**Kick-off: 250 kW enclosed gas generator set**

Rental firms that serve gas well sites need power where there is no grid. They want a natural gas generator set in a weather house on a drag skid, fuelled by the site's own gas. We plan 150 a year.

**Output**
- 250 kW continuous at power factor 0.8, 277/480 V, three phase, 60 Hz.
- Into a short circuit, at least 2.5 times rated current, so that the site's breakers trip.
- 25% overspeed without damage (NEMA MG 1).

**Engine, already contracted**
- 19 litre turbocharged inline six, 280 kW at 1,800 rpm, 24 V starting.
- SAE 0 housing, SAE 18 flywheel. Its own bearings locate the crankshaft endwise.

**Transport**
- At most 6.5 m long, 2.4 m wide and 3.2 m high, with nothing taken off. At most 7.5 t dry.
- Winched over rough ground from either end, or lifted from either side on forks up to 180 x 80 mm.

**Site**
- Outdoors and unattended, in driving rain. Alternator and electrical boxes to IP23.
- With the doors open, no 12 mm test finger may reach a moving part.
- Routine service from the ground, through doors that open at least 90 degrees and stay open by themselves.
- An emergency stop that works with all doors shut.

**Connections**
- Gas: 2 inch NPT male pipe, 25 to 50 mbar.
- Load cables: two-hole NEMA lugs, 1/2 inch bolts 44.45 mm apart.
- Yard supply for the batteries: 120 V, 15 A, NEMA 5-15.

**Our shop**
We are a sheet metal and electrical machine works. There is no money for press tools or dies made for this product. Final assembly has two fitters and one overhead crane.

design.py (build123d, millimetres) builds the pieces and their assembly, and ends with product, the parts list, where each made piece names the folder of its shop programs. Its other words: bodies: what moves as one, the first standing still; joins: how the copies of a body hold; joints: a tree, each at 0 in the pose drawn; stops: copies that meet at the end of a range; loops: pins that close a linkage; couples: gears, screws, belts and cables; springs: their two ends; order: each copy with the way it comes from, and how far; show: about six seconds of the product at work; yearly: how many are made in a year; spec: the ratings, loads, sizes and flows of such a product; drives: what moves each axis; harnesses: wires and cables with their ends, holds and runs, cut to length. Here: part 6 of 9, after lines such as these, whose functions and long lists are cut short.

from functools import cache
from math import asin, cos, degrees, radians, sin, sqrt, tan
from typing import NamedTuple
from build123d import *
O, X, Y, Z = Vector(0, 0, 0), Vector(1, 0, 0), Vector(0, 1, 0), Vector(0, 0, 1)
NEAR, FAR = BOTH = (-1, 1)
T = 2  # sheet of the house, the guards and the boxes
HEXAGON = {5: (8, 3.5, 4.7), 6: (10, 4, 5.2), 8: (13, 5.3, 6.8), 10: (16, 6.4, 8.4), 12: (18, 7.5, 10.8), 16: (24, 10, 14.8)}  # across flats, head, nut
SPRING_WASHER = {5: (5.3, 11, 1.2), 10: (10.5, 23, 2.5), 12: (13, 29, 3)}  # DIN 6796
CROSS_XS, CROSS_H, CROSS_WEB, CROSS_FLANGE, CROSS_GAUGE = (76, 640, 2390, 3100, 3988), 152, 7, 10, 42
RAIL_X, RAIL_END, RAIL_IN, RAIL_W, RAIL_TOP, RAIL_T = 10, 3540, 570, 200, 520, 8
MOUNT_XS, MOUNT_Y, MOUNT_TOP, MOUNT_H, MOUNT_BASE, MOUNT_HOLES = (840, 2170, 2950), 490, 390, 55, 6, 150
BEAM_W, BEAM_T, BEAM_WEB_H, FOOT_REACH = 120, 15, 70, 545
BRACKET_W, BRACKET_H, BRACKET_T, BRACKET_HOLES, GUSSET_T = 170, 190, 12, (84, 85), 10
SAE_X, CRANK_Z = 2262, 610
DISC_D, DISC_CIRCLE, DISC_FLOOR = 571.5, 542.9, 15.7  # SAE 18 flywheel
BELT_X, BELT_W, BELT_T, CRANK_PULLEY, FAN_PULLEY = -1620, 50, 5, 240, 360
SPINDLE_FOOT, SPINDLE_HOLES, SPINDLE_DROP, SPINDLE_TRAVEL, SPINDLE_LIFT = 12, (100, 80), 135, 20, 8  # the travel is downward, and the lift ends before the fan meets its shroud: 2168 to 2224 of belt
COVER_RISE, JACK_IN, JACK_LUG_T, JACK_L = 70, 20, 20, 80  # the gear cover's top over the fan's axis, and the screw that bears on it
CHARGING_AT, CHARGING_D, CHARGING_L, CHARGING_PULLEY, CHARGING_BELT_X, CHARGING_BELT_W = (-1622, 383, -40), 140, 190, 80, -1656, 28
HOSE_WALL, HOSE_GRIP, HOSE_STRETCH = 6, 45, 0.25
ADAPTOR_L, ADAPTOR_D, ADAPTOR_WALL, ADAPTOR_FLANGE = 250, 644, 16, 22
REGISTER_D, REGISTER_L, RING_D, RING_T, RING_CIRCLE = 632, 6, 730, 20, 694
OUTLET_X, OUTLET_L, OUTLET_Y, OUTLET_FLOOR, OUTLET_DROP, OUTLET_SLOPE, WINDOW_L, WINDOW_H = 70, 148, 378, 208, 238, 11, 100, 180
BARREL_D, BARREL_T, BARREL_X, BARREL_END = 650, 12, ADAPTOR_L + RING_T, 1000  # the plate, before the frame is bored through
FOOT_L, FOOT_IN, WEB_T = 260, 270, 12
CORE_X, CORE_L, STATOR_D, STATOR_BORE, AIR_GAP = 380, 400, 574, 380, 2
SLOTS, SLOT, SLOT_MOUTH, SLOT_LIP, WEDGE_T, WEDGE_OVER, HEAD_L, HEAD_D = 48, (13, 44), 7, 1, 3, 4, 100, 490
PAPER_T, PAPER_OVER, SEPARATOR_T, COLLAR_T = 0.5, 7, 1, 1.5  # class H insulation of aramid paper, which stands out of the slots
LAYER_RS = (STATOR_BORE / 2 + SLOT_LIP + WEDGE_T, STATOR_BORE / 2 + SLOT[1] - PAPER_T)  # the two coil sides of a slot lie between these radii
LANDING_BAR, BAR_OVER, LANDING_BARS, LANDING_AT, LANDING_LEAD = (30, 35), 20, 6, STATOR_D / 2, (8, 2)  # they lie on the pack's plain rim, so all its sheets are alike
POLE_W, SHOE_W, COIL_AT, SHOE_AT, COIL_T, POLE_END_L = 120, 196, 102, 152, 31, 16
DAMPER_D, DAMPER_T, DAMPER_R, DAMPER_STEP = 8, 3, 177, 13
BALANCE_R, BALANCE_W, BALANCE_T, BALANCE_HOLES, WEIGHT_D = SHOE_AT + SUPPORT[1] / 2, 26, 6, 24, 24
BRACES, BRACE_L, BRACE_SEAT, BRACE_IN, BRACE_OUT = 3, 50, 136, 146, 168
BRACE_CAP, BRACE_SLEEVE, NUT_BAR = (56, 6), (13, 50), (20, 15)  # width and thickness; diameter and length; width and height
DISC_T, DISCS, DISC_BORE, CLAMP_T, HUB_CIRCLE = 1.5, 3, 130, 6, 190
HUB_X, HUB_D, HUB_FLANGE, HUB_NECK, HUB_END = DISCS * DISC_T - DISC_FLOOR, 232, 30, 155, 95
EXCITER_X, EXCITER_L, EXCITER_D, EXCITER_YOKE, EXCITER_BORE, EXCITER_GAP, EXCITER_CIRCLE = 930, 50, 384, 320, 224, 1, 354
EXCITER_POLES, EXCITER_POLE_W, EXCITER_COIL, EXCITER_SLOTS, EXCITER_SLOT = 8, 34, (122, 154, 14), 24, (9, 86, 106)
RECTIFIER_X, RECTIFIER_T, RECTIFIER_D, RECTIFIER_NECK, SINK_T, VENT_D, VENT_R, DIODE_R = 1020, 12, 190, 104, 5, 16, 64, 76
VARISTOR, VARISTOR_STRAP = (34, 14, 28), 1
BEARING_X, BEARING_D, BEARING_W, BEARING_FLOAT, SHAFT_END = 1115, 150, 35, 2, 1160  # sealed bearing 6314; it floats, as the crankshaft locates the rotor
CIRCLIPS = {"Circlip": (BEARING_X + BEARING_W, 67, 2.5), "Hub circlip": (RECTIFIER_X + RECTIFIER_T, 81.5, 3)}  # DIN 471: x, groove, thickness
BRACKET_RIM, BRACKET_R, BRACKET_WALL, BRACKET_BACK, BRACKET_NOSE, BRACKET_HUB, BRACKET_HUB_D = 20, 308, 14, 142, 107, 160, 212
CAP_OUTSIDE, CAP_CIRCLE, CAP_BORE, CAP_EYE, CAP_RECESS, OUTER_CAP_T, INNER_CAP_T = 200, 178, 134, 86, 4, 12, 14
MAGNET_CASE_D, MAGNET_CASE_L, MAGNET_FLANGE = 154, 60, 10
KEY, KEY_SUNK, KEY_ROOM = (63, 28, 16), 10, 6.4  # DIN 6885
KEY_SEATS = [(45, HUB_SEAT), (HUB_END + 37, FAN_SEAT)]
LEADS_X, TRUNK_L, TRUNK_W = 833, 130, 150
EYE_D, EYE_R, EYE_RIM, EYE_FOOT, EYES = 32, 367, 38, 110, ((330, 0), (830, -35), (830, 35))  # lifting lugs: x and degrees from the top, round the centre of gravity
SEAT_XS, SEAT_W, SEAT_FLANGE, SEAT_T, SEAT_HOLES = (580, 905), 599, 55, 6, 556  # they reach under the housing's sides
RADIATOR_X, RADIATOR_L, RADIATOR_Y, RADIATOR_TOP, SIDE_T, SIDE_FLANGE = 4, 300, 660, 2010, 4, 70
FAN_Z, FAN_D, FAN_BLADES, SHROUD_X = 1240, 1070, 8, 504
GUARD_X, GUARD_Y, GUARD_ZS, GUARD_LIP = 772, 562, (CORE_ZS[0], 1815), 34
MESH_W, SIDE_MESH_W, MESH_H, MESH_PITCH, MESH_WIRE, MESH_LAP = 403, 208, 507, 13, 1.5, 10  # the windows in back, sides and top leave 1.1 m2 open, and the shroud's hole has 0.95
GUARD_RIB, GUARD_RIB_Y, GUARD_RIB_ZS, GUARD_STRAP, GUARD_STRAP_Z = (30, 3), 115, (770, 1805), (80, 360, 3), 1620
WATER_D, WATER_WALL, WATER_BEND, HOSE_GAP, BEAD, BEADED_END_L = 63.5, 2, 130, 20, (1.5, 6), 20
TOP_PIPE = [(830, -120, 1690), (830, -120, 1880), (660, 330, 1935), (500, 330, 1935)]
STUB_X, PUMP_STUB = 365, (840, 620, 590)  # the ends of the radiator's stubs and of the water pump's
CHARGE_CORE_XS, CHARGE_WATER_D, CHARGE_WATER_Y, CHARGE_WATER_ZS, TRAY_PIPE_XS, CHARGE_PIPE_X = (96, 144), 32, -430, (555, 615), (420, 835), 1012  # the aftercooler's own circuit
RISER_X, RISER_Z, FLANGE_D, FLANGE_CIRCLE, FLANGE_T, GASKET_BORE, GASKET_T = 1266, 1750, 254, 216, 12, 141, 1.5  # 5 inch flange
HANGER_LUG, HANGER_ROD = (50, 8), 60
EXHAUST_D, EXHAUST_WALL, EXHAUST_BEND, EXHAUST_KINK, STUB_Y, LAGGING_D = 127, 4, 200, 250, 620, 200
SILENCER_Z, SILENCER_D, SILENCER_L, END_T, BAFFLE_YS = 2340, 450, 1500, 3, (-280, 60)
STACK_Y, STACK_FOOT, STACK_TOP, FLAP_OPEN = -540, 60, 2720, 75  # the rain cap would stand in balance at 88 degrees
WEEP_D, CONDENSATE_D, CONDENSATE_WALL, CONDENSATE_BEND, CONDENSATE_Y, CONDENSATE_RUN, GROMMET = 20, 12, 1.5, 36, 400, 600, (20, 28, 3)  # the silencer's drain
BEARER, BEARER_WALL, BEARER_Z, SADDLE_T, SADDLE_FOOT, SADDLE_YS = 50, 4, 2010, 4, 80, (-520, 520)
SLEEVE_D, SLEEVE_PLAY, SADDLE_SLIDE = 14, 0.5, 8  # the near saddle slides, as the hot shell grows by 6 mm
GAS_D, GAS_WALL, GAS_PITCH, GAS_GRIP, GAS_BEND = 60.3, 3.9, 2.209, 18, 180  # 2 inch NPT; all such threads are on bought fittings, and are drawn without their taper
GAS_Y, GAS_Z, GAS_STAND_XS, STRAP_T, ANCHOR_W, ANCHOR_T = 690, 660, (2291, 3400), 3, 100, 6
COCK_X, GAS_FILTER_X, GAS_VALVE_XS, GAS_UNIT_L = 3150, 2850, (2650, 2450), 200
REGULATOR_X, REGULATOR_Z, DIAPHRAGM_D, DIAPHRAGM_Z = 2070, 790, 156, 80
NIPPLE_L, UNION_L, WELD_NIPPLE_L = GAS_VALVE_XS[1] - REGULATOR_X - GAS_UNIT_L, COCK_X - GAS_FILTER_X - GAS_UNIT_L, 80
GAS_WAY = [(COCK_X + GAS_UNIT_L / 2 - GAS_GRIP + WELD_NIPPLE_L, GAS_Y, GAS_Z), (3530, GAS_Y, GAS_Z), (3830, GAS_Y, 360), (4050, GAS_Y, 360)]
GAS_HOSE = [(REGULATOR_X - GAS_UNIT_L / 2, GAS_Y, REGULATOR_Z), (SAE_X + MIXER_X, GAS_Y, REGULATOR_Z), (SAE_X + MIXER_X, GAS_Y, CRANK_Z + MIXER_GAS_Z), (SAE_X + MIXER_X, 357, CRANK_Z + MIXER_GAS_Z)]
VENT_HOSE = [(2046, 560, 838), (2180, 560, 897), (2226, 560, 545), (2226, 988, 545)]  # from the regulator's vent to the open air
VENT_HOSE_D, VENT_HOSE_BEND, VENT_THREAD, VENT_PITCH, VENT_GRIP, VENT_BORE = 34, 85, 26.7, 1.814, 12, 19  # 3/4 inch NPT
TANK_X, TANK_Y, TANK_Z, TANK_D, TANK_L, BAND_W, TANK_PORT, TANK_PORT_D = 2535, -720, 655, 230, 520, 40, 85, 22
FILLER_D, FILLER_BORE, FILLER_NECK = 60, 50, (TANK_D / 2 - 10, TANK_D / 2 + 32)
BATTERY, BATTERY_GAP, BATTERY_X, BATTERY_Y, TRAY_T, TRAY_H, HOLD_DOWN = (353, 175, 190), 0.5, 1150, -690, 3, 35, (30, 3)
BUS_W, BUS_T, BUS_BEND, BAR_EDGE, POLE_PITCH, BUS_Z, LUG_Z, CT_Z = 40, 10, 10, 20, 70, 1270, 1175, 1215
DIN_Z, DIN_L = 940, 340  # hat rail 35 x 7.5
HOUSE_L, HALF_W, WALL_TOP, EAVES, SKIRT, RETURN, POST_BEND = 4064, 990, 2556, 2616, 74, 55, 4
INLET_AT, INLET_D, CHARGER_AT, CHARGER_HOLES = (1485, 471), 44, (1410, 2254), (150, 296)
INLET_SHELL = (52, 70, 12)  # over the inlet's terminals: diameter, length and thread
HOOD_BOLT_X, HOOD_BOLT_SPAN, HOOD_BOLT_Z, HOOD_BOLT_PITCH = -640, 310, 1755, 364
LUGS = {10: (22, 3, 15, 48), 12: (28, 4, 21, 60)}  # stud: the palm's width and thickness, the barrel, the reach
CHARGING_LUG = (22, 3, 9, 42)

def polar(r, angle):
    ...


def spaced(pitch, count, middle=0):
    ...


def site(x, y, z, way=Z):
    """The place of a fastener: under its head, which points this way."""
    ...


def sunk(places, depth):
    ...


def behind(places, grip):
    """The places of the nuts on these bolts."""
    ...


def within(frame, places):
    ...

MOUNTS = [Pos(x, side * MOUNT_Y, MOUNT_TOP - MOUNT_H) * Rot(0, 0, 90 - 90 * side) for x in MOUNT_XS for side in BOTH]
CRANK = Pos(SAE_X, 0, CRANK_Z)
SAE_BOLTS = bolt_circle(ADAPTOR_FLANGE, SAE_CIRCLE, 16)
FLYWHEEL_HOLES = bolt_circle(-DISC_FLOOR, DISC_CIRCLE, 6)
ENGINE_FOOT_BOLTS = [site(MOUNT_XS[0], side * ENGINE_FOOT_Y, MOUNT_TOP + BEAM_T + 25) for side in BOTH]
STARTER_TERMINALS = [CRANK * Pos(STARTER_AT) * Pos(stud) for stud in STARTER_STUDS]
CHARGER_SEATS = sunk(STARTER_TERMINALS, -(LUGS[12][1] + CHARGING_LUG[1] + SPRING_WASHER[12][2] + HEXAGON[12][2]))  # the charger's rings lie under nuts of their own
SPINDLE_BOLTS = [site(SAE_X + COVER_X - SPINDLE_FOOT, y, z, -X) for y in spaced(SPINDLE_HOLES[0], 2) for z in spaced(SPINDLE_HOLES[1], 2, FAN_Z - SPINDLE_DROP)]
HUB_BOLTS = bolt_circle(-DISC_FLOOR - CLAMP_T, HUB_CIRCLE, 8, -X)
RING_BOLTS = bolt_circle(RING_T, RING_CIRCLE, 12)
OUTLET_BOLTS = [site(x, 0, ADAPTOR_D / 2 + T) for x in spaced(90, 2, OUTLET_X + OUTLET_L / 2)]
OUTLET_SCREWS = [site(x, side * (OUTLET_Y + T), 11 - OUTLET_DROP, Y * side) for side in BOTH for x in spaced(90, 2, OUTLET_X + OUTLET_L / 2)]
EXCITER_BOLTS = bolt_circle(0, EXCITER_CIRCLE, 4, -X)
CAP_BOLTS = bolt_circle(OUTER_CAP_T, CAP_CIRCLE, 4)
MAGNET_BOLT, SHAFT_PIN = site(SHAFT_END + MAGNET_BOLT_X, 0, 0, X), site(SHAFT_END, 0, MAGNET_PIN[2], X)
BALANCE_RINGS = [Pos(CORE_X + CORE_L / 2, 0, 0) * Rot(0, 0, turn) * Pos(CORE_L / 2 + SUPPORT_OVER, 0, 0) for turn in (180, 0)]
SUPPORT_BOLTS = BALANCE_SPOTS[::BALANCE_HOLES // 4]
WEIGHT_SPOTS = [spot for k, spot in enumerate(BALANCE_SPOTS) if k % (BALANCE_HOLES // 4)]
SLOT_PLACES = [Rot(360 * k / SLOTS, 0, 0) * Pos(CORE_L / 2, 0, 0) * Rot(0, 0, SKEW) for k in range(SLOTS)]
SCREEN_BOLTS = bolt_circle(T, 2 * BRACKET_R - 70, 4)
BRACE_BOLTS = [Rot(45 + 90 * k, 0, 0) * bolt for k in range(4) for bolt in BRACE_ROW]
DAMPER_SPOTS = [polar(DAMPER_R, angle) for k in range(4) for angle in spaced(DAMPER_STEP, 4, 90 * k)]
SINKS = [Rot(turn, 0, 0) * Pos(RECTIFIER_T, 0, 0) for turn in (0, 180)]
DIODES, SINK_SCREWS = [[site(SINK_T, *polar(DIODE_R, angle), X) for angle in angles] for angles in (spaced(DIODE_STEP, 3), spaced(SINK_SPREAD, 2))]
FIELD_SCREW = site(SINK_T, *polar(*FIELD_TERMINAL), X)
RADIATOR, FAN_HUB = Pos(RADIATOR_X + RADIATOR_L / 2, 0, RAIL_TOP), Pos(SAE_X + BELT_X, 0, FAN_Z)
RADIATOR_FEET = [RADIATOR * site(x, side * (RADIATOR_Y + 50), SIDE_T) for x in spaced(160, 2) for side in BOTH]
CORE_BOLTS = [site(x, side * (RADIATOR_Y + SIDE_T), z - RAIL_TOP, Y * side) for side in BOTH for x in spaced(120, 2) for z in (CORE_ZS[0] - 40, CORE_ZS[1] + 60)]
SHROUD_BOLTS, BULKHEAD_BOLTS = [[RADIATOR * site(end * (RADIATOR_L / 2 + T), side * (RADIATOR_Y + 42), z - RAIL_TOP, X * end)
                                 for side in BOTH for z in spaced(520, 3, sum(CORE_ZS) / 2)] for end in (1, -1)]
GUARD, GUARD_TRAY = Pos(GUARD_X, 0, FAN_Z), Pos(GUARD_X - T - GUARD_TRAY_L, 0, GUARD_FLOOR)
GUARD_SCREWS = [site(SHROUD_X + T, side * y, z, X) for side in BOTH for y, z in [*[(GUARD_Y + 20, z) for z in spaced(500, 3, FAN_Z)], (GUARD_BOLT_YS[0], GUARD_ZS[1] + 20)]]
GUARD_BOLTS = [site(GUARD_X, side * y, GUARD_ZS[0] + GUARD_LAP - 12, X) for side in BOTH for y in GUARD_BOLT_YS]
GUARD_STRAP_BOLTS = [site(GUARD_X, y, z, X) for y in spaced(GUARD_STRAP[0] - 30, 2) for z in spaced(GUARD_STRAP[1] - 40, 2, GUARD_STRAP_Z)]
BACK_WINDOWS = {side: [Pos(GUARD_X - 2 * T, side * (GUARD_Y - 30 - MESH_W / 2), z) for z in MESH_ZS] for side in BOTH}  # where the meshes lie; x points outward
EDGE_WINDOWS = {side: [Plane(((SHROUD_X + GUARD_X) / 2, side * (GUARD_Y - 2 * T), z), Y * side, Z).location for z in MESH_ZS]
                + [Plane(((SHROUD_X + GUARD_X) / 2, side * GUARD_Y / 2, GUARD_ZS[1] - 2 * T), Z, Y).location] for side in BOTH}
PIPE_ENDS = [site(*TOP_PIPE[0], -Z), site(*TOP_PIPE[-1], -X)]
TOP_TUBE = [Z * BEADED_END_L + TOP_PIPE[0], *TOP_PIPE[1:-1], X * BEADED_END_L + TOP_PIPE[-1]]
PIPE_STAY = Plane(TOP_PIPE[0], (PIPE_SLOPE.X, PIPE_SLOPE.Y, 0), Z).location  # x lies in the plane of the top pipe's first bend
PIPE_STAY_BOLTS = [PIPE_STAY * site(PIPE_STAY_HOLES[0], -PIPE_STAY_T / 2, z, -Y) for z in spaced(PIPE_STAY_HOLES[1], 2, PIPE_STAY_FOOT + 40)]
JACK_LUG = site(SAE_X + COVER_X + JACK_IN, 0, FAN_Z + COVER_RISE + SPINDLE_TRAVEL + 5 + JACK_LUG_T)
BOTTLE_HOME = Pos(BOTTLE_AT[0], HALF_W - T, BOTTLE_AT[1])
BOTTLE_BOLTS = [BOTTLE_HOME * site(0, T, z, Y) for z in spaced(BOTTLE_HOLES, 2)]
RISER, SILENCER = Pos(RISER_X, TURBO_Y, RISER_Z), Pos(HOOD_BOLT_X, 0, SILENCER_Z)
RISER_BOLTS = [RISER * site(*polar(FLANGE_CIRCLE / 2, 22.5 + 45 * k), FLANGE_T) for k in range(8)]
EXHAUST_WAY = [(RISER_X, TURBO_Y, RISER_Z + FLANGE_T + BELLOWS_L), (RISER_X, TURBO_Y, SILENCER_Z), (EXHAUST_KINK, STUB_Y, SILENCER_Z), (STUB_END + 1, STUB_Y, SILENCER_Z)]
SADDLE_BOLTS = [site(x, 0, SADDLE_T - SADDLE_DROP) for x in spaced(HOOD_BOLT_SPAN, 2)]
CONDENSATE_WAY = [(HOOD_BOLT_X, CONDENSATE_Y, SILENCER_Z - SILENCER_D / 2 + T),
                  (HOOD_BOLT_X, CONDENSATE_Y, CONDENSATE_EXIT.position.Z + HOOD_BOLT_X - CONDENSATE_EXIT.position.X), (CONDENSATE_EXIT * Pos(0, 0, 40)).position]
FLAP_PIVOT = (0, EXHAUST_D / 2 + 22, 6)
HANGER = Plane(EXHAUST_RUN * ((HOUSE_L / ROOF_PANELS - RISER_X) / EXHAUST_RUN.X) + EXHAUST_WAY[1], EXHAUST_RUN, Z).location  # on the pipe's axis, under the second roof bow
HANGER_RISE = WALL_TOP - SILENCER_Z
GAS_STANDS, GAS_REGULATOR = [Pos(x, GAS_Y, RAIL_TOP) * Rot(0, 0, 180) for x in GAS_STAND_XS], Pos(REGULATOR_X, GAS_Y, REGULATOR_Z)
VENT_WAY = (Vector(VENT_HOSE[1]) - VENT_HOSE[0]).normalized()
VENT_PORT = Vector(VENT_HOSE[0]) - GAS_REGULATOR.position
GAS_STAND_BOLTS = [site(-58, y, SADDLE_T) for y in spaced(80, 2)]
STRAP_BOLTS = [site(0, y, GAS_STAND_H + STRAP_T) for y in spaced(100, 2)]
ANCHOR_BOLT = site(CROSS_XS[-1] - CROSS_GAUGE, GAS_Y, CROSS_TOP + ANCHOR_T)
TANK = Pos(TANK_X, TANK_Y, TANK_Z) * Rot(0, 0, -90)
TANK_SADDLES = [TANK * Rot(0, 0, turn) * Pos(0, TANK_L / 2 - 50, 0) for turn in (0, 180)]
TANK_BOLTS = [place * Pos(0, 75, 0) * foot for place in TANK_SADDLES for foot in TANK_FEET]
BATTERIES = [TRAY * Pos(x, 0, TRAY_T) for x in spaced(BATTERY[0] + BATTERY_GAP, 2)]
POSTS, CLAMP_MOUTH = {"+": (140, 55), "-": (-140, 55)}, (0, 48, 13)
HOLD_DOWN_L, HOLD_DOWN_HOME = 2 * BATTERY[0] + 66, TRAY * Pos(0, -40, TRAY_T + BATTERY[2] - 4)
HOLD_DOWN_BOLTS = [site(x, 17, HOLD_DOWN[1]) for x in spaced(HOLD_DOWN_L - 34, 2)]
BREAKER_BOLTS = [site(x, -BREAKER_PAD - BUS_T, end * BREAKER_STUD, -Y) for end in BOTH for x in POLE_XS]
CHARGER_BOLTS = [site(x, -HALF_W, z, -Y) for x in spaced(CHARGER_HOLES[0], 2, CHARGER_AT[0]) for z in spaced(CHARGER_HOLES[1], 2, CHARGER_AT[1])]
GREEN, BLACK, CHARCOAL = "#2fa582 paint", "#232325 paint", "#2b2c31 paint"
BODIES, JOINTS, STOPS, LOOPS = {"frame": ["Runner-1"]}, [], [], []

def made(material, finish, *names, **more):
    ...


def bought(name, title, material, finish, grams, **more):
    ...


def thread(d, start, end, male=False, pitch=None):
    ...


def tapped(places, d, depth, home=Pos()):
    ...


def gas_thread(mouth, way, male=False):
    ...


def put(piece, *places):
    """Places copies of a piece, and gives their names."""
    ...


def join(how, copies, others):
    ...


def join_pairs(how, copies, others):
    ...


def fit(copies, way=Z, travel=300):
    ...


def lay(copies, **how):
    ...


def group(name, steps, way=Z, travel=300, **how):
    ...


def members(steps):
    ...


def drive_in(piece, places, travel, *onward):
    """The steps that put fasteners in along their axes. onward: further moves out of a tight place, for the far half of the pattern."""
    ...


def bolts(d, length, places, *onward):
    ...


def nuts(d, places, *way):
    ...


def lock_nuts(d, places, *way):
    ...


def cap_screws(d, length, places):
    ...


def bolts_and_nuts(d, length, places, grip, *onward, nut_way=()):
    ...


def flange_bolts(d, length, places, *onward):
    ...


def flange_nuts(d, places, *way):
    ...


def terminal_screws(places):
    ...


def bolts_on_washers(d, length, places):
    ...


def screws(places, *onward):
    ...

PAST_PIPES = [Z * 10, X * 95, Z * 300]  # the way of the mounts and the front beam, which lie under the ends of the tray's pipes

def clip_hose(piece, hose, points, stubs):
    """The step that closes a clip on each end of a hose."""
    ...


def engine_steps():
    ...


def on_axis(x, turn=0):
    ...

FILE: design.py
def pole_wheel_steps():
    """The braces are bedded on the coils in resin, and the whole wheel is then impregnated."""
    core, middle = put("Rotor core", on_axis(CORE_X)), CORE_X + CORE_L / 2
    plates = put("Damper plate", on_axis(CORE_X - DAMPER_T), on_axis(CORE_X + CORE_L))
    bars, nut_bars = put("Damper bar", *[CRANK * Pos(CORE_X, *spot) for spot in DAMPER_SPOTS]), put("Nut bar", *[on_axis(CORE_X, 45 + 90 * k) for k in range(4)])
    wraps, coils, supports = (put(piece, *[on_axis(x, 90 * k) for k in range(4)]) for piece, x in (("Pole wrap", middle), ("Field coil", middle), ("Coil support", 0)))
    collars = put("Coil collar", *[on_axis(middle, 90 * k) * Pos(0, 0, z) for z in (SHOE_AT - COLLAR_T, COIL_AT) for k in range(4)])
    fixings = within(on_axis(CORE_X), BRACE_BOLTS)
    braces = put("Coil brace", *sunk(fixings, BRACE_OUT))
    join("solder", bars, plates)  # torch brazed with silver alloy
    join("glue", wraps + plates + nut_bars, core)
    join_pairs("glue", wraps + collars + supports, coils * 3 + collars)
    join_pairs("glue", braces, [coil for coil in coils for _ in range(BRACES)])
    steps = lay(core) + fit(nut_bars, X, 450) + fit(plates[:1], -X) + fit(plates[1:], X) + fit(bars, X, 450) + fit(supports, X, 550)
    for end, damper in zip(BOTH, plates):
        ends = put("Pole end", *[on_axis(middle + end * (CORE_L / 2 + DAMPER_T), 90 * k) * Rot(0, 0, 90 - 90 * end) for k in range(4)])
        join("glue", ends, [damper])
        steps += fit(ends, X * end)
    steps += lay(wraps, in_place="wound") + lay(collars, in_place="opened") + lay(coils, in_place="wound") + fit(braces, X, CORE_L)
    steps += drive_in("Brace sleeve", fixings, BRACE_SLEEVE[1] + 3) + drive_in("Brace cap", fixings, 30) + flange_bolts(8, 70, sunk(fixings, -BRACE_CAP[1]))
    for ring in within(CRANK, BALANCE_RINGS):
        steps += fit(put("Balance ring", ring), ring.x_axis.direction) + bolts(6, 16, within(ring, SUPPORT_BOLTS))
    return steps


def rectifier_steps():
    sinks = within(on_axis(RECTIFIER_X), SINKS)
    fixings = [sink * screw for sink in sinks for screw in SINK_SCREWS]
    return (lay(put("Rectifier hub", on_axis(RECTIFIER_X))) + fit(put("Rectifier plate", *sinks), X) + fit(put("Varistor", *[on_axis(RECTIFIER_X + RECTIFIER_T, turn) for turn in (0, 180)]), X)
            + cap_screws(5, 30, sunk(fixings, -VARISTOR_STRAP)) + lock_nuts(5, behind(fixings, SINK_T + RECTIFIER_T), 60)
            + drive_in("Diode", within(sinks[0], DIODES), 20) + drive_in("Reverse diode", within(sinks[1], DIODES), 20) + terminal_screws([sink * FIELD_SCREW for sink in sinks]))


def balancing_steps():
    """The wired and varnished rotor, with its discs bolted on and centred by their rim, is balanced in two planes to ISO 21940 G2.5, 2.6 kg mm each. A weight with its bolt gives 4 kg mm; the machine says how many, and where."""
    spots = [CRANK * ring * WEIGHT_SPOTS[2] for ring in BALANCE_RINGS]
    return drive_in("Balance weight", spots, 20) + bolts(6, 12, sunk(spots, -BALANCE_T))

def rotor_steps():
    shaft, keys = put("Shaft", CRANK), put("Key", *[CRANK * Pos(x, 0, d / 2 - KEY_SUNK) for x, d in KEY_SEATS])
    fan, hub = put("Rotor fan", CRANK), put("Coupling hub", CRANK)
    armature, winding = put("Exciter rotor", on_axis(EXCITER_X)), put("Exciter winding", on_axis(EXCITER_X))
    inner, outer = (put(f"Bearing {ring} ring", CRANK * site(BEARING_X, 0, 0, X)) for ring in ("inner", "outer"))
    cap = put("Inner bearing cap", on_axis(BARREL_END + BRACKET_NOSE))
    bearing_clip, hub_clip = (put(name, on_axis(x)) for name, (x, *_) in CIRCLIPS.items())
    steps = lay(shaft) + group("pole wheel", pole_wheel_steps(), X, 900) + fit(keys[1:]) + fit(fan, -X) + fit(keys[:1]) + fit(hub, -X)
    for k in range(DISCS):
        steps += fit(put("Flex disc", on_axis(HUB_X - (k + 1) * DISC_T)), -X)
    steps += fit(put("Clamp ring", on_axis(-DISC_FLOOR - CLAMP_T)), -X) + bolts(16, 40, within(CRANK, HUB_BOLTS))
    steps += group("exciter armature", lay(armature) + lay(winding, in_place="wound"), X) + group("rectifier", rectifier_steps(), X)
    steps += fit(hub_clip, X, 150) + fit(cap, X) + fit(inner + outer, X) + fit(bearing_clip, X, 30) + balancing_steps()
    join("press", shaft, fan + hub + armature + inner + ["Rotor core-1", "Rectifier hub-1"])
    join("glue", winding, armature)
    BODIES["crank"] += [copy for copy in members(steps) if copy not in cap + outer]
    return steps


def stator_steps():
    barrel, core, winding = put("Barrel", on_axis(BARREL_X)), put("Stator core", on_axis(CORE_X)), put("Stator winding", on_axis(CORE_X))
    bars = put("Landing bar", *[on_axis(CORE_X, 360 * k / LANDING_BARS - 90) for k in range(LANDING_BARS)])
    wedges = put("Slot wedge", *[on_axis(CORE_X) * slot * Pos(0, 0, STATOR_BORE / 2 + SLOT_LIP) for slot in SLOT_PLACES])
    front, rear = put("Front ring", on_axis(ADAPTOR_L)), put("Rear ring", on_axis(BARREL_END - RING_T))
    seats, trunk = put("Housing seat", *[on_axis(x) for x in SEAT_XS]), put("Lead trunk", *[on_axis(LEADS_X) * Rot(0, 0, turn) for turn in (0, 180)])
    liners, separators = (put(piece, *[on_axis(CORE_X) * slot * Pos(0, 0, r) for slot in SLOT_PLACES])
                          for piece, r in (("Slot liner", LAYER_RS[0]), ("Slot separator", (sum(LAYER_RS) - SEPARATOR_T) / 2)))
    eyes = put("Lifting lug", *[on_axis(x - RING_T / 2, turn) for x, turn in EYES])
    steps = lay(barrel) + fit(front, -X) + fit(rear, X) + fit(trunk[:1]) + fit(trunk[1:]) + fit(seats + eyes)
    for side, top in zip(BOTH, sunk(MOUNTS[4:], -MOUNT_H)):
        foot = put("Foot pad", top)
        webs = put("Foot web", *[top * Pos(x - WEB_T / 2, -MOUNT_Y, CRANK_Z - MOUNT_TOP) for x in spaced(FOOT_L - 50, 2)])
        join("weld", webs, foot + barrel)
        steps += fit(webs, Y * side) + fit(foot, -Z)
    join("weld", front + rear + seats + eyes + trunk + bars, barrel)
    join("weld", bars, core)
    join("glue", liners, core)
    join("glue", liners + separators + wedges, winding)
    slid = lambda *strips: [{"put": row, "path": [slot.x_axis.direction * (CORE_L + 30), X * 300]} for slot, *row in zip(SLOT_PLACES, *strips)]
    return (steps + group("stator pack", lay(core) + fit(bars, X, 500), X, 800) + slid(liners) + slid(separators)  # the separators go in between the two layers
            + lay(winding, in_place="wound") + slid(wedges))


def end_bracket_steps():
    stator = put("Exciter stator", on_axis(EXCITER_X))
    coils = put("Exciter coil", *[on_axis(EXCITER_X + EXCITER_L / 2, 360 * (k + 0.5) / EXCITER_POLES) for k in range(EXCITER_POLES)])
    join("glue", coils, stator)
    return (lay(put("End bracket", on_axis(BARREL_END))) + group("exciter field", lay(stator) + lay(coils, in_place="wound"), -X)
            + bolts(8, 70, within(on_axis(EXCITER_X), EXCITER_BOLTS)))


def magnet_steps():
    """The magnet generator feeds the regulator whatever the output does, so that a fault goes on drawing nearly three times the rated current."""
    case = on_axis(BARREL_END + BRACKET_HUB + OUTER_CAP_T)
    rotor = fit(put("Magnet rotor", on_axis(SHAFT_END)), X) + bolts(10, 50, [CRANK * MAGNET_BOLT])
    BODIES["crank"] += members(rotor)
    return rotor + fit(put("Magnet stator", case), X) + bolts(8, 90, sunk(within(case, CAP_BOLTS), OUTER_CAP_T - MAGNET_FLANGE))


def alternator_steps():
    cap, screen = on_axis(BARREL_END + BRACKET_HUB), on_axis(BARREL_END + BRACKET_BACK)
    return (stator_steps() + fit(put("Adaptor", CRANK), -X) + bolts(12, 40, within(on_axis(ADAPTOR_L), RING_BOLTS), Y * 400) + group("rotor", rotor_steps(), -X, 1300)
            + group("end bracket", end_bracket_steps(), X) + bolts(12, 40, within(on_axis(BARREL_END), RING_BOLTS))
            + fit(put("Bearing cap", cap), X) + magnet_steps() + fit(put("Inlet screen", screen), X) + bolts(8, 16, within(screen, SCREEN_BOLTS)))


def coupling_steps():
    """The discs are bolted on through the adaptor's windows."""
    steps = []
    for k, place in enumerate(within(CRANK, sunk(FLYWHEEL_HOLES, -DISCS * DISC_T))):
        angle = 30 + 60 * k
        spots = [Vector(0, *polar(DISC_CIRCLE / 2, angle + turn)) for turn in ((0, 30, 60) if angle % 180 == 90 else (0,))]
        steps += bolts(16, 30, [place], X * 130, *[b - a for a, b in zip(spots, spots[1:])], Y * spots[-1].Y)
    BODIES["crank"] += members(steps)
    return bolts(12, 45, within(CRANK, SAE_BOLTS), Y * 400) + steps


def outlet_steps():
    steps = []
    for side, turn in zip(BOTH, (180, 0)):
        place = on_axis(OUTLET_X + OUTLET_L / 2) * Rot(0, 0, turn)
        floor, cheeks = put("Guard floor", place), put("Guard cheek", *[place * Pos(x - T / 2, 0, 0) for x in spaced(OUTLET_L - 3 * T, 2)])
        join("weld", cheeks, floor)
        steps += group(floor[0].lower(), lay(floor) + fit(cheeks), Y * side)
    return steps + fit(put("Outlet guard", on_axis(OUTLET_X)), Z, 700) + bolts(8, 16, within(CRANK, OUTLET_BOLTS)) + screws(within(CRANK, OUTLET_SCREWS)) + FITTINGS["Outlet guard-1"]


def power_unit_steps():
    """The alternator hangs level by its three lugs, and is coupled to the engine on the floor. Both are lowered onto the mounts and the front beam by the engine's bracket and the two rear lugs."""
    feet = [mount * Pos(0, 0, MOUNT_H + t) for mount, t in zip(MOUNTS, (BEAM_T, BEAM_T, BRACKET_T, BRACKET_T, RING_T, RING_T))]
    beam, webs = put("Front beam", Pos(MOUNT_XS[0], 0, MOUNT_TOP)), put("Beam web", *[Pos(x - BEAM_T / 2, 0, MOUNT_TOP) for x in spaced(80, 2, MOUNT_XS[0])])
    join("weld", webs, beam)
    return (group("front beam", lay(beam) + fit(webs, -Z) + FITTINGS[webs[1]], path=PAST_PIPES) + bolts(16, 40, feet[:2])
            + group("power unit", engine_steps() + group("alternator", alternator_steps(), X) + coupling_steps() + outlet_steps(), Z, 800) + bolts(16, 40, feet[2:])
            + bolts_and_nuts(16, 65, ENGINE_FOOT_BOLTS, BEAM_T + 25, X * 12, Y * 100, Z * 250, Y * 600))


# Cooling, exhaust, gas, oil and batteries
made("mild steel S235", GREEN, "Radiator side", "Guard tray", "Tray gusset", "Tray pipe", "Guard rib", "Guard strap", "Top pipe", "Pipe stay", "Gas inlet pipe", "Gas anchor", "Gas stand",
     "Tank shell", "Tank band", "Tank end", "Tank saddle", "Battery tray", "Hold down", "Upright", "Silencer bearer")
made("steel DC01", GREEN, "Shroud", "Fan guard", "Far fan guard")
made("mild steel S235", BLACK, "Exhaust flange", "Exhaust pipe", "Transfer tube", "Inlet stub", "Stack", "Silencer saddle", "Sliding saddle")
made("stainless steel 430", BLACK, "Silencer shell", "Silencer end", "Silencer baffle")
made("stainless steel 304", BLACK, "Condensate pipe")
made("mild steel S235", GREEN, "Filler neck", threads=[thread(FILLER_D, Z * FILLER_NECK[1], Z * (FILLER_NECK[1] - 20), True, 2)])
bought("Radiator", "two-circuit radiator 1320 x 1220, jacket 270 kW and aftercooler 35 kW, with tanks, pressure caps, drains and level switch", "aluminium", CHARCOAL, 235000,
       threads=tapped(sunk(CORE_BOLTS, SIDE_T), 10, 20))
bought("Recovery bottle", "coolant recovery bottle, two chambers of 4.5 litres, with caps and brass inserts",
       "PP", "white plastic", 1400, threads=tapped(sunk(BOTTLE_BOLTS, T), 6, 12, BOTTLE_HOME))
FAN = f"belt driven pusher impeller, 42 inch, with pulley and sealed hub, spindle slotted for {SPINDLE_LIFT} mm of lift"
bought("Cooling fan", FAN, "steel", BLACK, 48000)
bought("Fan spindle", FAN, "steel", GREEN, 6000, threads=tapped([JACK_LUG], 12, JACK_LUG_T, FAN_HUB))
bought("Fan belt", "ribbed belt 14 PK 2210", "rubber EPDM", "black rubber", 650)
bought("Charging belt", "ribbed belt 8 PK 1290", "rubber EPDM", "black rubber", 210)
bought("Guard mesh", f"edged welded steel mesh {MESH_PITCH} x {MESH_WIRE}, {MESH_W} x {MESH_H} clear", "mild steel S235", GREEN, 750)
bought("Side mesh", f"edged welded steel mesh {MESH_PITCH} x {MESH_WIRE}, {SIDE_MESH_W} x {MESH_H} clear", "mild steel S235", GREEN, 460)
bought("Small beaded end", f"weld-on tube end {CHARGE_WATER_D} x {WATER_WALL} with hose bead SAE J1231", "mild steel S235", GREEN, 35)
bought("Stub hose", f"coolant hose, bore {CHARGE_WATER_D}, 145 long", "rubber EPDM", "black rubber", 125)
bought("Beaded end", f"weld-on tube end {WATER_D} x {WATER_WALL} with hose bead SAE J1231", "mild steel S235", GREEN, 70)
bought("Water hose", f"coolant hose, bore {WATER_D}", "rubber EPDM", "black rubber", 170)
bought("Top hose", f"coolant hose, bore {WATER_D}, 225 long", "rubber EPDM", "black rubber", 350)
bought("Bottom hose", f"wire-reinforced coolant hose, bore {WATER_D}, 565 long", "rubber EPDM", "black rubber", 950)
bought("Aftercooler hose", f"coolant hose, bore {CHARGE_WATER_D}", "rubber EPDM", "black rubber", 230)
bought("Aftercooler clip", "worm drive hose clip 32-50", "stainless steel 304", "stainless steel", 15, flexible=True)
bought("Water clip", "worm drive hose clip 70-90", "stainless steel 304", "stainless steel", 35, flexible=True)
bought("Exhaust bellows", "multi-ply exhaust bellows, 5 inch, with weld ends", "stainless steel 304", "stainless steel", 4200)
bought("Exhaust hanger", "weld-on swing hanger with eye rod M10", "mild steel S235", BLACK, 300, threads=[thread(10, *[Z * z for z in spaced(HANGER_ROD, 2, HANGER_RISE)], male=True)])
bought("Saddle sleeve", "spacer sleeve 14 x 10.2 x 4.5", "steel", "zinc steel", 3)
bought("Exhaust gasket", "graphite faced steel gasket, full face, for a 5 inch flange", "stainless steel 304", "dark grey paint", 130)
bought("Grommet", f"push-in grommet {CONDENSATE_D} x {GROMMET[0]} x {T}", "silicone", "black rubber", 4)
bought("Terminal nut", "hexagon nut M12 with captive conical washer", "steel", "zinc steel", 28, threads=[thread(12, O, Z * (HEXAGON[12][2] + SPRING_WASHER[12][2]))])
bought("Drain plug", f"compression tube clamp end with drain plug, {CONDENSATE_D} mm", "stainless steel 316", "stainless steel", 60)
bought("Band clip", "exhaust band clip for a butt joint, 5 inch", "stainless steel 304", "stainless steel", 500)
bought("Lagging", "laced exhaust blanket, glass fibre, 650 C", "glass fibre felt", "#3b3835 paint", 6000)
bought("Rain cap collar", "exhaust rain cap, 5 inch, clip on", "steel", "zinc steel", 400)
bought("Rain cap flap", "exhaust rain cap, 5 inch, clip on", "steel", "zinc steel", 450)
GAS_SOCKET, GAS_TAIL = gas_thread(X * GAS_UNIT_L / 2, -X), gas_thread(X * (-GAS_UNIT_L / 2 - GAS_GRIP), X, male=True)
bought("Gas cock", "gas ball valve, 2 inch NPT", "brass", "brass", 3000, threads=[GAS_SOCKET, GAS_TAIL])
bought("Gas cock lever", "gas ball valve, 2 inch NPT", "stainless steel 304", "#e0b400 paint", 900)
bought("Gas filter", "gas filter, 2 inch NPT", "aluminium", "aluminium", 2600, threads=[GAS_SOCKET, GAS_TAIL])
bought("Gas valve", "gas solenoid valve, normally shut, 2 inch NPT, 24 V 30 W", "aluminium", GREEN, 5500, threads=[GAS_SOCKET, GAS_TAIL])
bought("Gas nipple", "swan neck nipple, 2 inch NPT", "steel", GREEN, 1900, threads=[gas_thread(X * NIPPLE_L, -X), gas_thread(Vector(-GAS_GRIP, 0, REGULATOR_Z - GAS_Z), X, male=True)])
bought("Gas union", "cone seat union, male and female, 2 inch NPT", "steel", GREEN, 1600, threads=[gas_thread(X * UNION_L, -X), gas_thread(X * -GAS_GRIP, X, male=True)])
bought("Weld nipple", "weld nipple, schedule 40, one end with taper thread 2 inch NPT", "mild steel S235", GREEN, 430, threads=[gas_thread(Z * WELD_NIPPLE_L, -Z, male=True)])
bought("Inlet socket", "butt-weld socket, class 3000, with taper thread 2 inch NPT", "mild steel S235", GREEN, 1100, threads=[gas_thread(Z * WELD_NIPPLE_L, -Z)])
bought("Gas regulator", "gas pressure regulator, 2 inch NPT, 50 mbar, 100 m3/h", "aluminium", GREEN, 6000,
       threads=[GAS_SOCKET, GAS_TAIL, thread(VENT_THREAD, VENT_PORT, VENT_PORT + VENT_WAY * VENT_GRIP, True, VENT_PITCH)])
bought("Gas hose", "braided corrugated stainless gas hose, 2 inch NPT, with one elbow and swivel unions", "stainless steel 304", "stainless steel", 6500,
       threads=[gas_thread(O, -X), gas_thread(Vector(GAS_HOSE[-1]) - GAS_HOSE[0], Y)])
bought("Vent hose", "braided corrugated stainless gas hose, 3/4 inch NPT, with swivel nuts", "stainless steel 304", "stainless steel", 900,
       threads=[thread(VENT_THREAD, mouth, mouth + way * (VENT_GRIP + 4), pitch=VENT_PITCH) for mouth, way in ((O, VENT_WAY), (Vector(VENT_HOSE[-1]) - VENT_HOSE[0], -Y))])
bought("Vent cap", "screened vent cap for a gas regulator, 3/4 inch NPT", "aluminium", "aluminium", 130, threads=[thread(VENT_THREAD, O, Y * (-T - VENT_GRIP), True, VENT_PITCH)])
bought("Pipe strap", "saddle clip for 2 inch pipe", "steel", "zinc steel", 140)
bought("Filler cap", "vented filler cap M60 x 2", "aluminium", "steel", 110, threads=[thread(FILLER_D, O, Z * -16, pitch=2)])
bought("Tank outlet", "weld-on hose union, 1/2 inch", "mild steel S235", GREEN, 100)
bought("Tank drain", "weld-on drain boss with plug, 1/2 inch", "mild steel S235", GREEN, 90)
bought("Battery", "lead-acid starter battery 12 V 110 Ah", "PP", "black plastic", 26000)
bought("Charge fuse", "splash-proof fuse holder with leads and blade fuse, 15 A 32 V", "PA6", "black plastic", 30)
bought("Alternator fuse", "splash-proof fuse holder with screw terminals and MIDI fuse, 60 A 32 V", "PA6", "black plastic", 45)
bought("Plus clamp", "battery post clamp, plus, for cable to 120 mm2", "brass", "#c0281e plastic", 110)
bought("Minus clamp", "battery post clamp, minus, for cable to 120 mm2", "brass", "tin", 110)


def water_hose(piece, clip, start, finish, stubs):
    """A hose between the ends of two pipes or stubs. Gives its copy, and the step that closes its clips behind their beads."""
    start, finish = Vector(start), Vector(finish)
    way = (finish - start).normalized()
    hose = put(piece, site(*start, way))
    return hose, clip_hose(clip, hose, [start - way * HOSE_GRIP, finish + way * HOSE_GRIP], stubs)


def belt_steps():
    BODIES["fan"] = put("Cooling fan", FAN_HUB)
    JOINTS.append({"name": "fan", "type": "hinge", "on": "frame", "moves": "fan", "at": FAN_HUB.position + X * BELT_W, "axis": X})
    jack = site(JACK_LUG.position.X, 0, FAN_Z + COVER_RISE + JACK_L)
    steps = fit(BODIES["fan"] + put("Fan spindle", FAN_HUB), -X) + bolts_on_washers(12, 35, SPINDLE_BOLTS) + nuts(12, [JACK_LUG], 100) + bolts(12, JACK_L, [jack])
    steps += lay(put("Fan belt", on_axis(BELT_X)), in_place="wound")  # an endless belt, passed over the blades with the spindle let down
    steps += fit(put("Charging belt", Plane(on_axis(CHARGING_BELT_X).position, X, (0, *CHARGING_AT[1:])).location), -X, 45)
    for side, piece in zip(BOTH, ("Fan guard", "Far fan guard")):
        guard, meshes = put(piece, GUARD), put("Guard mesh", *BACK_WINDOWS[side]) + put("Side mesh", *EDGE_WINDOWS[side])
        rib = put("Guard rib", Plane((GUARD_X - T, side * GUARD_RIB_Y, sum(GUARD_RIB_ZS) / 2), -X, Z * side).location)
        join("weld", meshes + rib, guard)
        half = lay(guard) + fit(meshes + rib, -X)
        if side == NEAR:
            half += fit(put("Guard strap", Pos(GUARD_X - T, 0, GUARD_STRAP_Z)), -X) + flange_bolts(6, 10, GUARD_STRAP_BOLTS[:2])
        steps += group(piece.lower(), half, Y * side, 800)
    return steps + flange_bolts(6, 10, GUARD_STRAP_BOLTS[2:] + GUARD_BOLTS, Y * 150)


def cooling_steps():
    top, stay, core, engine = put("Top pipe", Pos(TOP_TUBE[0])), put("Pipe stay", PIPE_STAY), put("Radiator", RADIATOR), ["Engine block-1"]
    beads, pipes = put("Beaded end", *PIPE_ENDS), ["Tray pipe-1", "Tray pipe-2"]
    join("weld", stay + beads, top)
    hoses, clips = zip(water_hose("Water hose", "Water clip", TOP_PIPE[0], Vector(TOP_PIPE[0]) - Z * HOSE_GAP, top + engine),
                       water_hose("Top hose", "Water clip", TOP_PIPE[-1], (STUB_X, *TOP_PIPE[-1][1:]), top + core),
                       water_hose("Bottom hose", "Water clip", PUMP_STUB, (STUB_X, *PUMP_STUB[1:]), engine + core),
                       *[water_hose("Aftercooler hose", "Aftercooler clip", (CHARGE_PIPE_X, CHARGE_WATER_Y, z), (TRAY_PIPE_XS[1], CHARGE_WATER_Y, z), [pipe, stub])
                         for z, pipe, stub in zip(CHARGE_WATER_ZS, pipes, ["Aftercooler-1"] + engine)],
                       *[water_hose("Stub hose", "Aftercooler clip", (TRAY_PIPE_XS[0], CHARGE_WATER_Y, z), (STUB_X, CHARGE_WATER_Y, z), [pipe] + core)
                         for z, pipe in zip(CHARGE_WATER_ZS, pipes)])
    sides = put("Radiator side", *[RADIATOR * Rot(0, 0, turn) * Pos(0, -RADIATOR_Y, 0) for turn in (0, 180)])
    radiator = (lay(core) + fit(sides[:1], -Y) + fit(sides[1:], Y) + bolts(10, 20, within(RADIATOR, CORE_BOLTS))
                + fit(put("Shroud", Pos(SHROUD_X, 0, FAN_Z)), X) + bolts_and_nuts(8, 20, SHROUD_BOLTS, T + SIDE_T))
    return (lay(hoses[3] + hoses[4], path=[X * -(HOSE_GRIP + 3), Y * -400]) + belt_steps() + fit(hoses[0])
            + group("top pipe", lay(top) + fit(beads[:1], -Z) + fit(beads[1:], -X) + fit(stay, -Z)) + bolts(8, 16, PIPE_STAY_BOLTS) + fit(hoses[1] + hoses[2] + hoses[5] + hoses[6], -X)
            + group("radiator", radiator, -X, 700) + bolts_and_nuts(12, 30, RADIATOR_FEET, SIDE_T + RAIL_T) + screws(GUARD_SCREWS) + sum(clips, [])
            + FITTINGS["Fan guard-1"] + FITTINGS[sides[1]])


def silencer_steps():
    shell, stub, stack = put("Silencer shell", SILENCER), put("Inlet stub", SILENCER * Pos(0, STUB_Y, 0)), put("Stack", SILENCER * Pos(0, STACK_Y, 0))
    baffles = put("Silencer baffle", *[SILENCER * Pos(0, y, 0) for y in BAFFLE_YS])
    transfer, drain = put("Transfer tube", SILENCER * Pos(0, sum(BAFFLE_YS) / 2, 0)), put("Condensate pipe", Pos(CONDENSATE_WAY[0]))
    ends = put("Silencer end", *[SILENCER * Pos(0, y - END_T / 2, 0) for y in spaced(SILENCER_L - 16, 2)])
    saddles = [copy for piece, y in zip(("Sliding saddle", "Silencer saddle"), SADDLE_YS) for copy in put(piece, SILENCER * Pos(0, y, 0))]
    join("weld", baffles, transfer)
    join("weld", baffles + ends + saddles + stub + stack + drain, shell)
    return (lay(shell) + group("baffles", lay(transfer) + fit(baffles[:1], -Y) + fit(baffles[1:], Y), -Y, SILENCER_L)
            + fit(stub, X) + fit(stack) + fit(ends[:1], -Y) + fit(ends[1:], Y) + fit(saddles + drain, -Z) + fit(put("Band clip", Pos(EXHAUST_WAY[-1])), X))


def cradle_steps():
    steps = silencer_steps()
    for x in spaced(HOOD_BOLT_SPAN, 2, HOOD_BOLT_X):
        bearer = put("Silencer bearer", Pos(x, 0, BEARER_Z))
        uprights = put("Upright", *[Pos(x, side * (HALF_W - T), HOOD_BOLT_Z) * Rot(0, 0, 90 + 90 * side) for side in BOTH])
        join("weld", uprights, bearer)
        steps += group(bearer[0].lower(), lay(bearer) + fit(uprights[:1], -Y) + fit(uprights[1:], Y), -Z)
    sliding, fixed = (within(SILENCER * Pos(0, y, 0), SADDLE_BOLTS) for y in SADDLE_YS)
    return (steps + drive_in("Saddle sleeve", sunk(sliding, SADDLE_T), 20) + bolts(10, 70, behind(sliding + fixed, SADDLE_T + BEARER))
            + flange_nuts(10, sunk(sliding, -SLEEVE_PLAY) + fixed, 20))


def riser_steps():
    flange, bellows, pipe = put("Exhaust flange", RISER), put("Exhaust bellows", RISER * Pos(0, 0, FLANGE_T)), put("Exhaust pipe", Pos(EXHAUST_WAY[0]))
    lagging = put("Lagging", RISER)  # its own lacing wire holds it round the pipe
    hanger = put("Exhaust hanger", HANGER)
    join("weld", flange + pipe, bellows)
    join("weld", hanger, pipe)
    join("clamp", ["Band clip-1"], pipe + ["Inlet stub-1"])
    return (fit(put("Exhaust gasket", RISER * Pos(0, 0, -GASKET_T))) + group("riser", lay(flange) + fit(bellows) + fit(pipe) + fit(hanger), path=[X * 450, Z * 900])
            + bolts(16, 45, RISER_BOLTS, Y * 150) + nuts(16, behind(RISER_BOLTS, 2 * FLANGE_T + GASKET_T), 25, Y * 150) + lay(lagging, in_place="tied"))


def rain_cap_steps():
    top = Pos(HOOD_BOLT_X, STACK_Y, STACK_TOP)
    collar, BODIES["rain cap"] = put("Rain cap collar", top), put("Rain cap flap", top)
    join("clamp", collar, ["Stack-1"])
    JOINTS.append({"name": "rain cap", "type": "hinge", "on": "frame", "moves": "rain cap", "at": top.position + FLAP_PIVOT, "axis": -X, "range": [0, FLAP_OPEN], "holds_by": "load"})
    STOPS.extend({"joint": "rain cap", "at": at, "between": ["Rain cap flap-1", other]} for at, other in ((0, "Stack-1"), (FLAP_OPEN, collar[0])))
    return fit(collar + BODIES["rain cap"])

def gas_steps():
    line = lambda x: Pos(x, GAS_Y, GAS_Z)
    cock, BODIES["gas cock"] = put("Gas cock", line(COCK_X)), put("Gas cock lever", line(COCK_X))
    pair = BODIES["gas cock"] + cock
    JOINTS.append({"name": "gas cock", "type": "hinge", "on": "frame", "moves": "gas cock", "at": (COCK_X, GAS_Y, GAS_Z + 50), "axis": Z, "range": [0, 90], "holds_by": pair})
    STOPS.extend({"joint": "gas cock", "at": at, "between": pair} for at in (0, 90))
    pipe, nipple = put("Gas inlet pipe", Pos(GAS_WAY[0])), put("Gas nipple", line(REGULATOR_X + GAS_UNIT_L / 2))
    regulator, hose = put("Gas regulator", GAS_REGULATOR), put("Gas hose", Pos(GAS_HOSE[0]))
    ends = put("Weld nipple", site(*GAS_WAY[0], -X)) + put("Inlet socket", site(*GAS_WAY[-1], X))
    anchor = put("Gas anchor", Pos(ANCHOR_BOLT.position - Z * ANCHOR_T) * Rot(0, 0, 180))
    join("weld", ends + anchor, pipe)
    train = lay(pipe) + fit(ends[:1], -X) + fit(ends[1:], X) + fit(anchor, -Z) + fit(pair, -X)
    for unit in put("Gas union", line(GAS_FILTER_X + GAS_UNIT_L / 2)) + put("Gas filter", line(GAS_FILTER_X)) + put("Gas valve", *map(line, GAS_VALVE_XS)) + nipple + regulator:
        train += fit([unit], -X)
    train += fit(put("Vent hose", Pos(VENT_HOSE[0])), VENT_WAY, VENT_GRIP + 3)
    straps = put("Pipe strap", *GAS_STANDS)
    join_pairs("clamp", straps, nipple + pipe)
    return (fit(put("Gas stand", *GAS_STANDS)) + bolts_and_nuts(10, 25, [stand * bolt for stand in GAS_STANDS for bolt in GAS_STAND_BOLTS], SADDLE_T + RAIL_T)
            + fit(hose, Y) + group("gas train", train, path=[X * 22, Z * 600])
            + fit(straps) + bolts_and_nuts(8, 20, [stand * bolt for stand in GAS_STANDS for bolt in STRAP_BOLTS], STRAP_T + SADDLE_T)
            + bolts_and_nuts(16, 40, [ANCHOR_BOLT], ANCHOR_T + CROSS_FLANGE, Y * 100, nut_way=[X * -100]))


def tank_steps():
    shell, neck, saddles = put("Tank shell", TANK), put("Filler neck", TANK), put("Tank saddle", *TANK_SADDLES)
    steps = lay(shell)
    for turn, way, boss in ((0, X, "Tank drain"), (180, -X, "Tank outlet")):
        mouth = TANK * Rot(0, 0, turn) * Pos(0, TANK_L / 2 - 5, 0)
        end, band, port = put("Tank end", mouth * Pos(0, -END_T, 0)), put("Tank band", mouth * Pos(0, 5 - BAND_W / 2, 0)), put(boss, mouth * site(0, 0, -TANK_PORT, Y))
        join_pairs("weld", end + band + port, shell + shell + end)
        steps += fit(end, way) + fit(band, way) + fit(port, way)
    join("weld", neck + saddles, shell)
    return (group("oil tank", steps + fit(neck) + fit(saddles, -Z)) + bolts_and_nuts(10, 25, TANK_BOLTS, SADDLE_T + RAIL_T)
            + fit(put("Filler cap", TANK * Pos(0, 0, FILLER_NECK[1])), Z, 40))


def battery_steps():
    batteries, rods = put("Battery", *BATTERIES), within(HOLD_DOWN_HOME, HOLD_DOWN_BOLTS)
    clamps = [copy for sign, piece in (("+", "Plus clamp"), ("-", "Minus clamp")) for copy in put(piece, *[place * Pos(*POSTS[sign], BATTERY[2] - 18) for place in BATTERIES])]
    studs = sunk(STARTER_TERMINALS, -LUGS[12][1] - CHARGING_LUG[1])
    join_pairs("clamp", clamps, batteries * 2)
    return (fit(batteries) + fit(put("Hold down", HOLD_DOWN_HOME)) + bolts_and_nuts(10, 220, rods, rods[0].position.Z - RAIL_TOP + RAIL_T) + fit(clamps, Z, 40)
            + CABLE_ENDS["Starter-1"] + drive_in("Terminal nut", studs, 35) + nuts(12, CHARGER_SEATS, 20))


# Terminal housing and boxes: the laps are spot welded, the ends of the boxes MIG welded.
# The steel is left bare under the earth bar and round the bolts between boxes, housing and barrel, which earth them.
made("steel DC01", GREEN, "Housing floor", "Housing side", "Housing end", "Housing lid", "Board stand", "Breaker box", "Control box", "Breaker box end", "Control box end",
     "Breaker cover", "Control cover", "Well cover", "Breaker bridge")
made("aluminium 5052-H32", "aluminium", "Gland plate")
made("GPO-3 laminate", "#a5352b plastic", "Terminal board", "Lead cleat")
made("copper ETP", "tin", "Phase bar", "Load bar", "Earth bar")
made("FR4", "green", "Regulator board")
MAIN_BREAKER, STOP = "moulded case circuit breaker, 4 poles, 400 A 480 V 35 kA", "emergency stop button 22 mm, latching, 1 NC, 24 V 10 A"
bought("Breaker", MAIN_BREAKER, "BMC", "#3a3a3c plastic", 11000, threads=tapped(sunk(BREAKER_BOLTS, BUS_T), 12, 22))
bought("Breaker toggle", MAIN_BREAKER, "PA6", "black plastic", 40)
bought("Current transformer", "current transformer 400/1 A for bar 40 x 10", "PC", "black plastic", 300, threads=tapped([site(0, 28, 0, Y)], 4, 22.4))
bought("Controller", "generator set controller with display and digital voltage regulator (3-phase sensing, V/Hz roll-off, field and overcurrent limits, PWM output), 24 V 10 W",
       "PC", "#3a3a3c plastic", 1400)
bought("DIN rail", f"DIN rail 35 x 7.5, {DIN_L} long", "steel", "zinc steel", 110)
bought("Terminal strip", "clip-on terminal strip, 16 ways, 4 mm2", "PA6", "grey plastic", 160)
bought("Control fuse", "clip-on fuse holder with fuse 10x38, 10 A", "PA6", "white plastic", 70)
bought("Sensing fuse", "clip-on fuse holder, 3 poles and neutral, with fuses 10x38, 2 A 600 V", "PA6", "white plastic", 260)
bought("Stop button", STOP, "PA6", "yellow plastic", 45, threads=[thread(22, O, Z * -14, True, 1.5)])
bought("Stop button head", STOP, "PA6", "red plastic", 15)
bought("Stop button nut", "ring nut M22 x 1.5", "PA6", "black plastic", 3, threads=[thread(22, O, Z * 5, pitch=1.5)])
bought("Charger", "battery charger 120 V to 24 V 10 A, fused on both sides", "aluminium", "#3a3a3c paint", 4500,
       threads=tapped(sunk(CHARGER_BOLTS, T), 6, 12, Pos(CHARGER_AT[0], T - HALF_W, CHARGER_AT[1])))
bought("Shore inlet", "flanged inlet NEMA 5-15, 125 V 15 A", "PA6", "white plastic", 70, threads=[thread(INLET_D, O, Z * -24, True, 1.5)])
bought("Shore inlet nut", f"ring nut M{INLET_D} x 1.5", "PA6", "white plastic", 6, threads=[thread(INLET_D, O, Z * 5, pitch=1.5)])
bought("Inlet shell", "screw-on insulating rear shell for a flanged inlet, with a hole for a gland M16", "PA6", "black plastic", 45, threads=[thread(INLET_D, O, Z * INLET_SHELL[2], pitch=1.5)])
bought("Phase barrier", "interphase barrier for the breaker's terminals", "PC", "black plastic", 40)
made("GPO-3 laminate", "#a8322a plastic", "Bar support")
made("mild steel S235", GREEN, "Bar cleat")
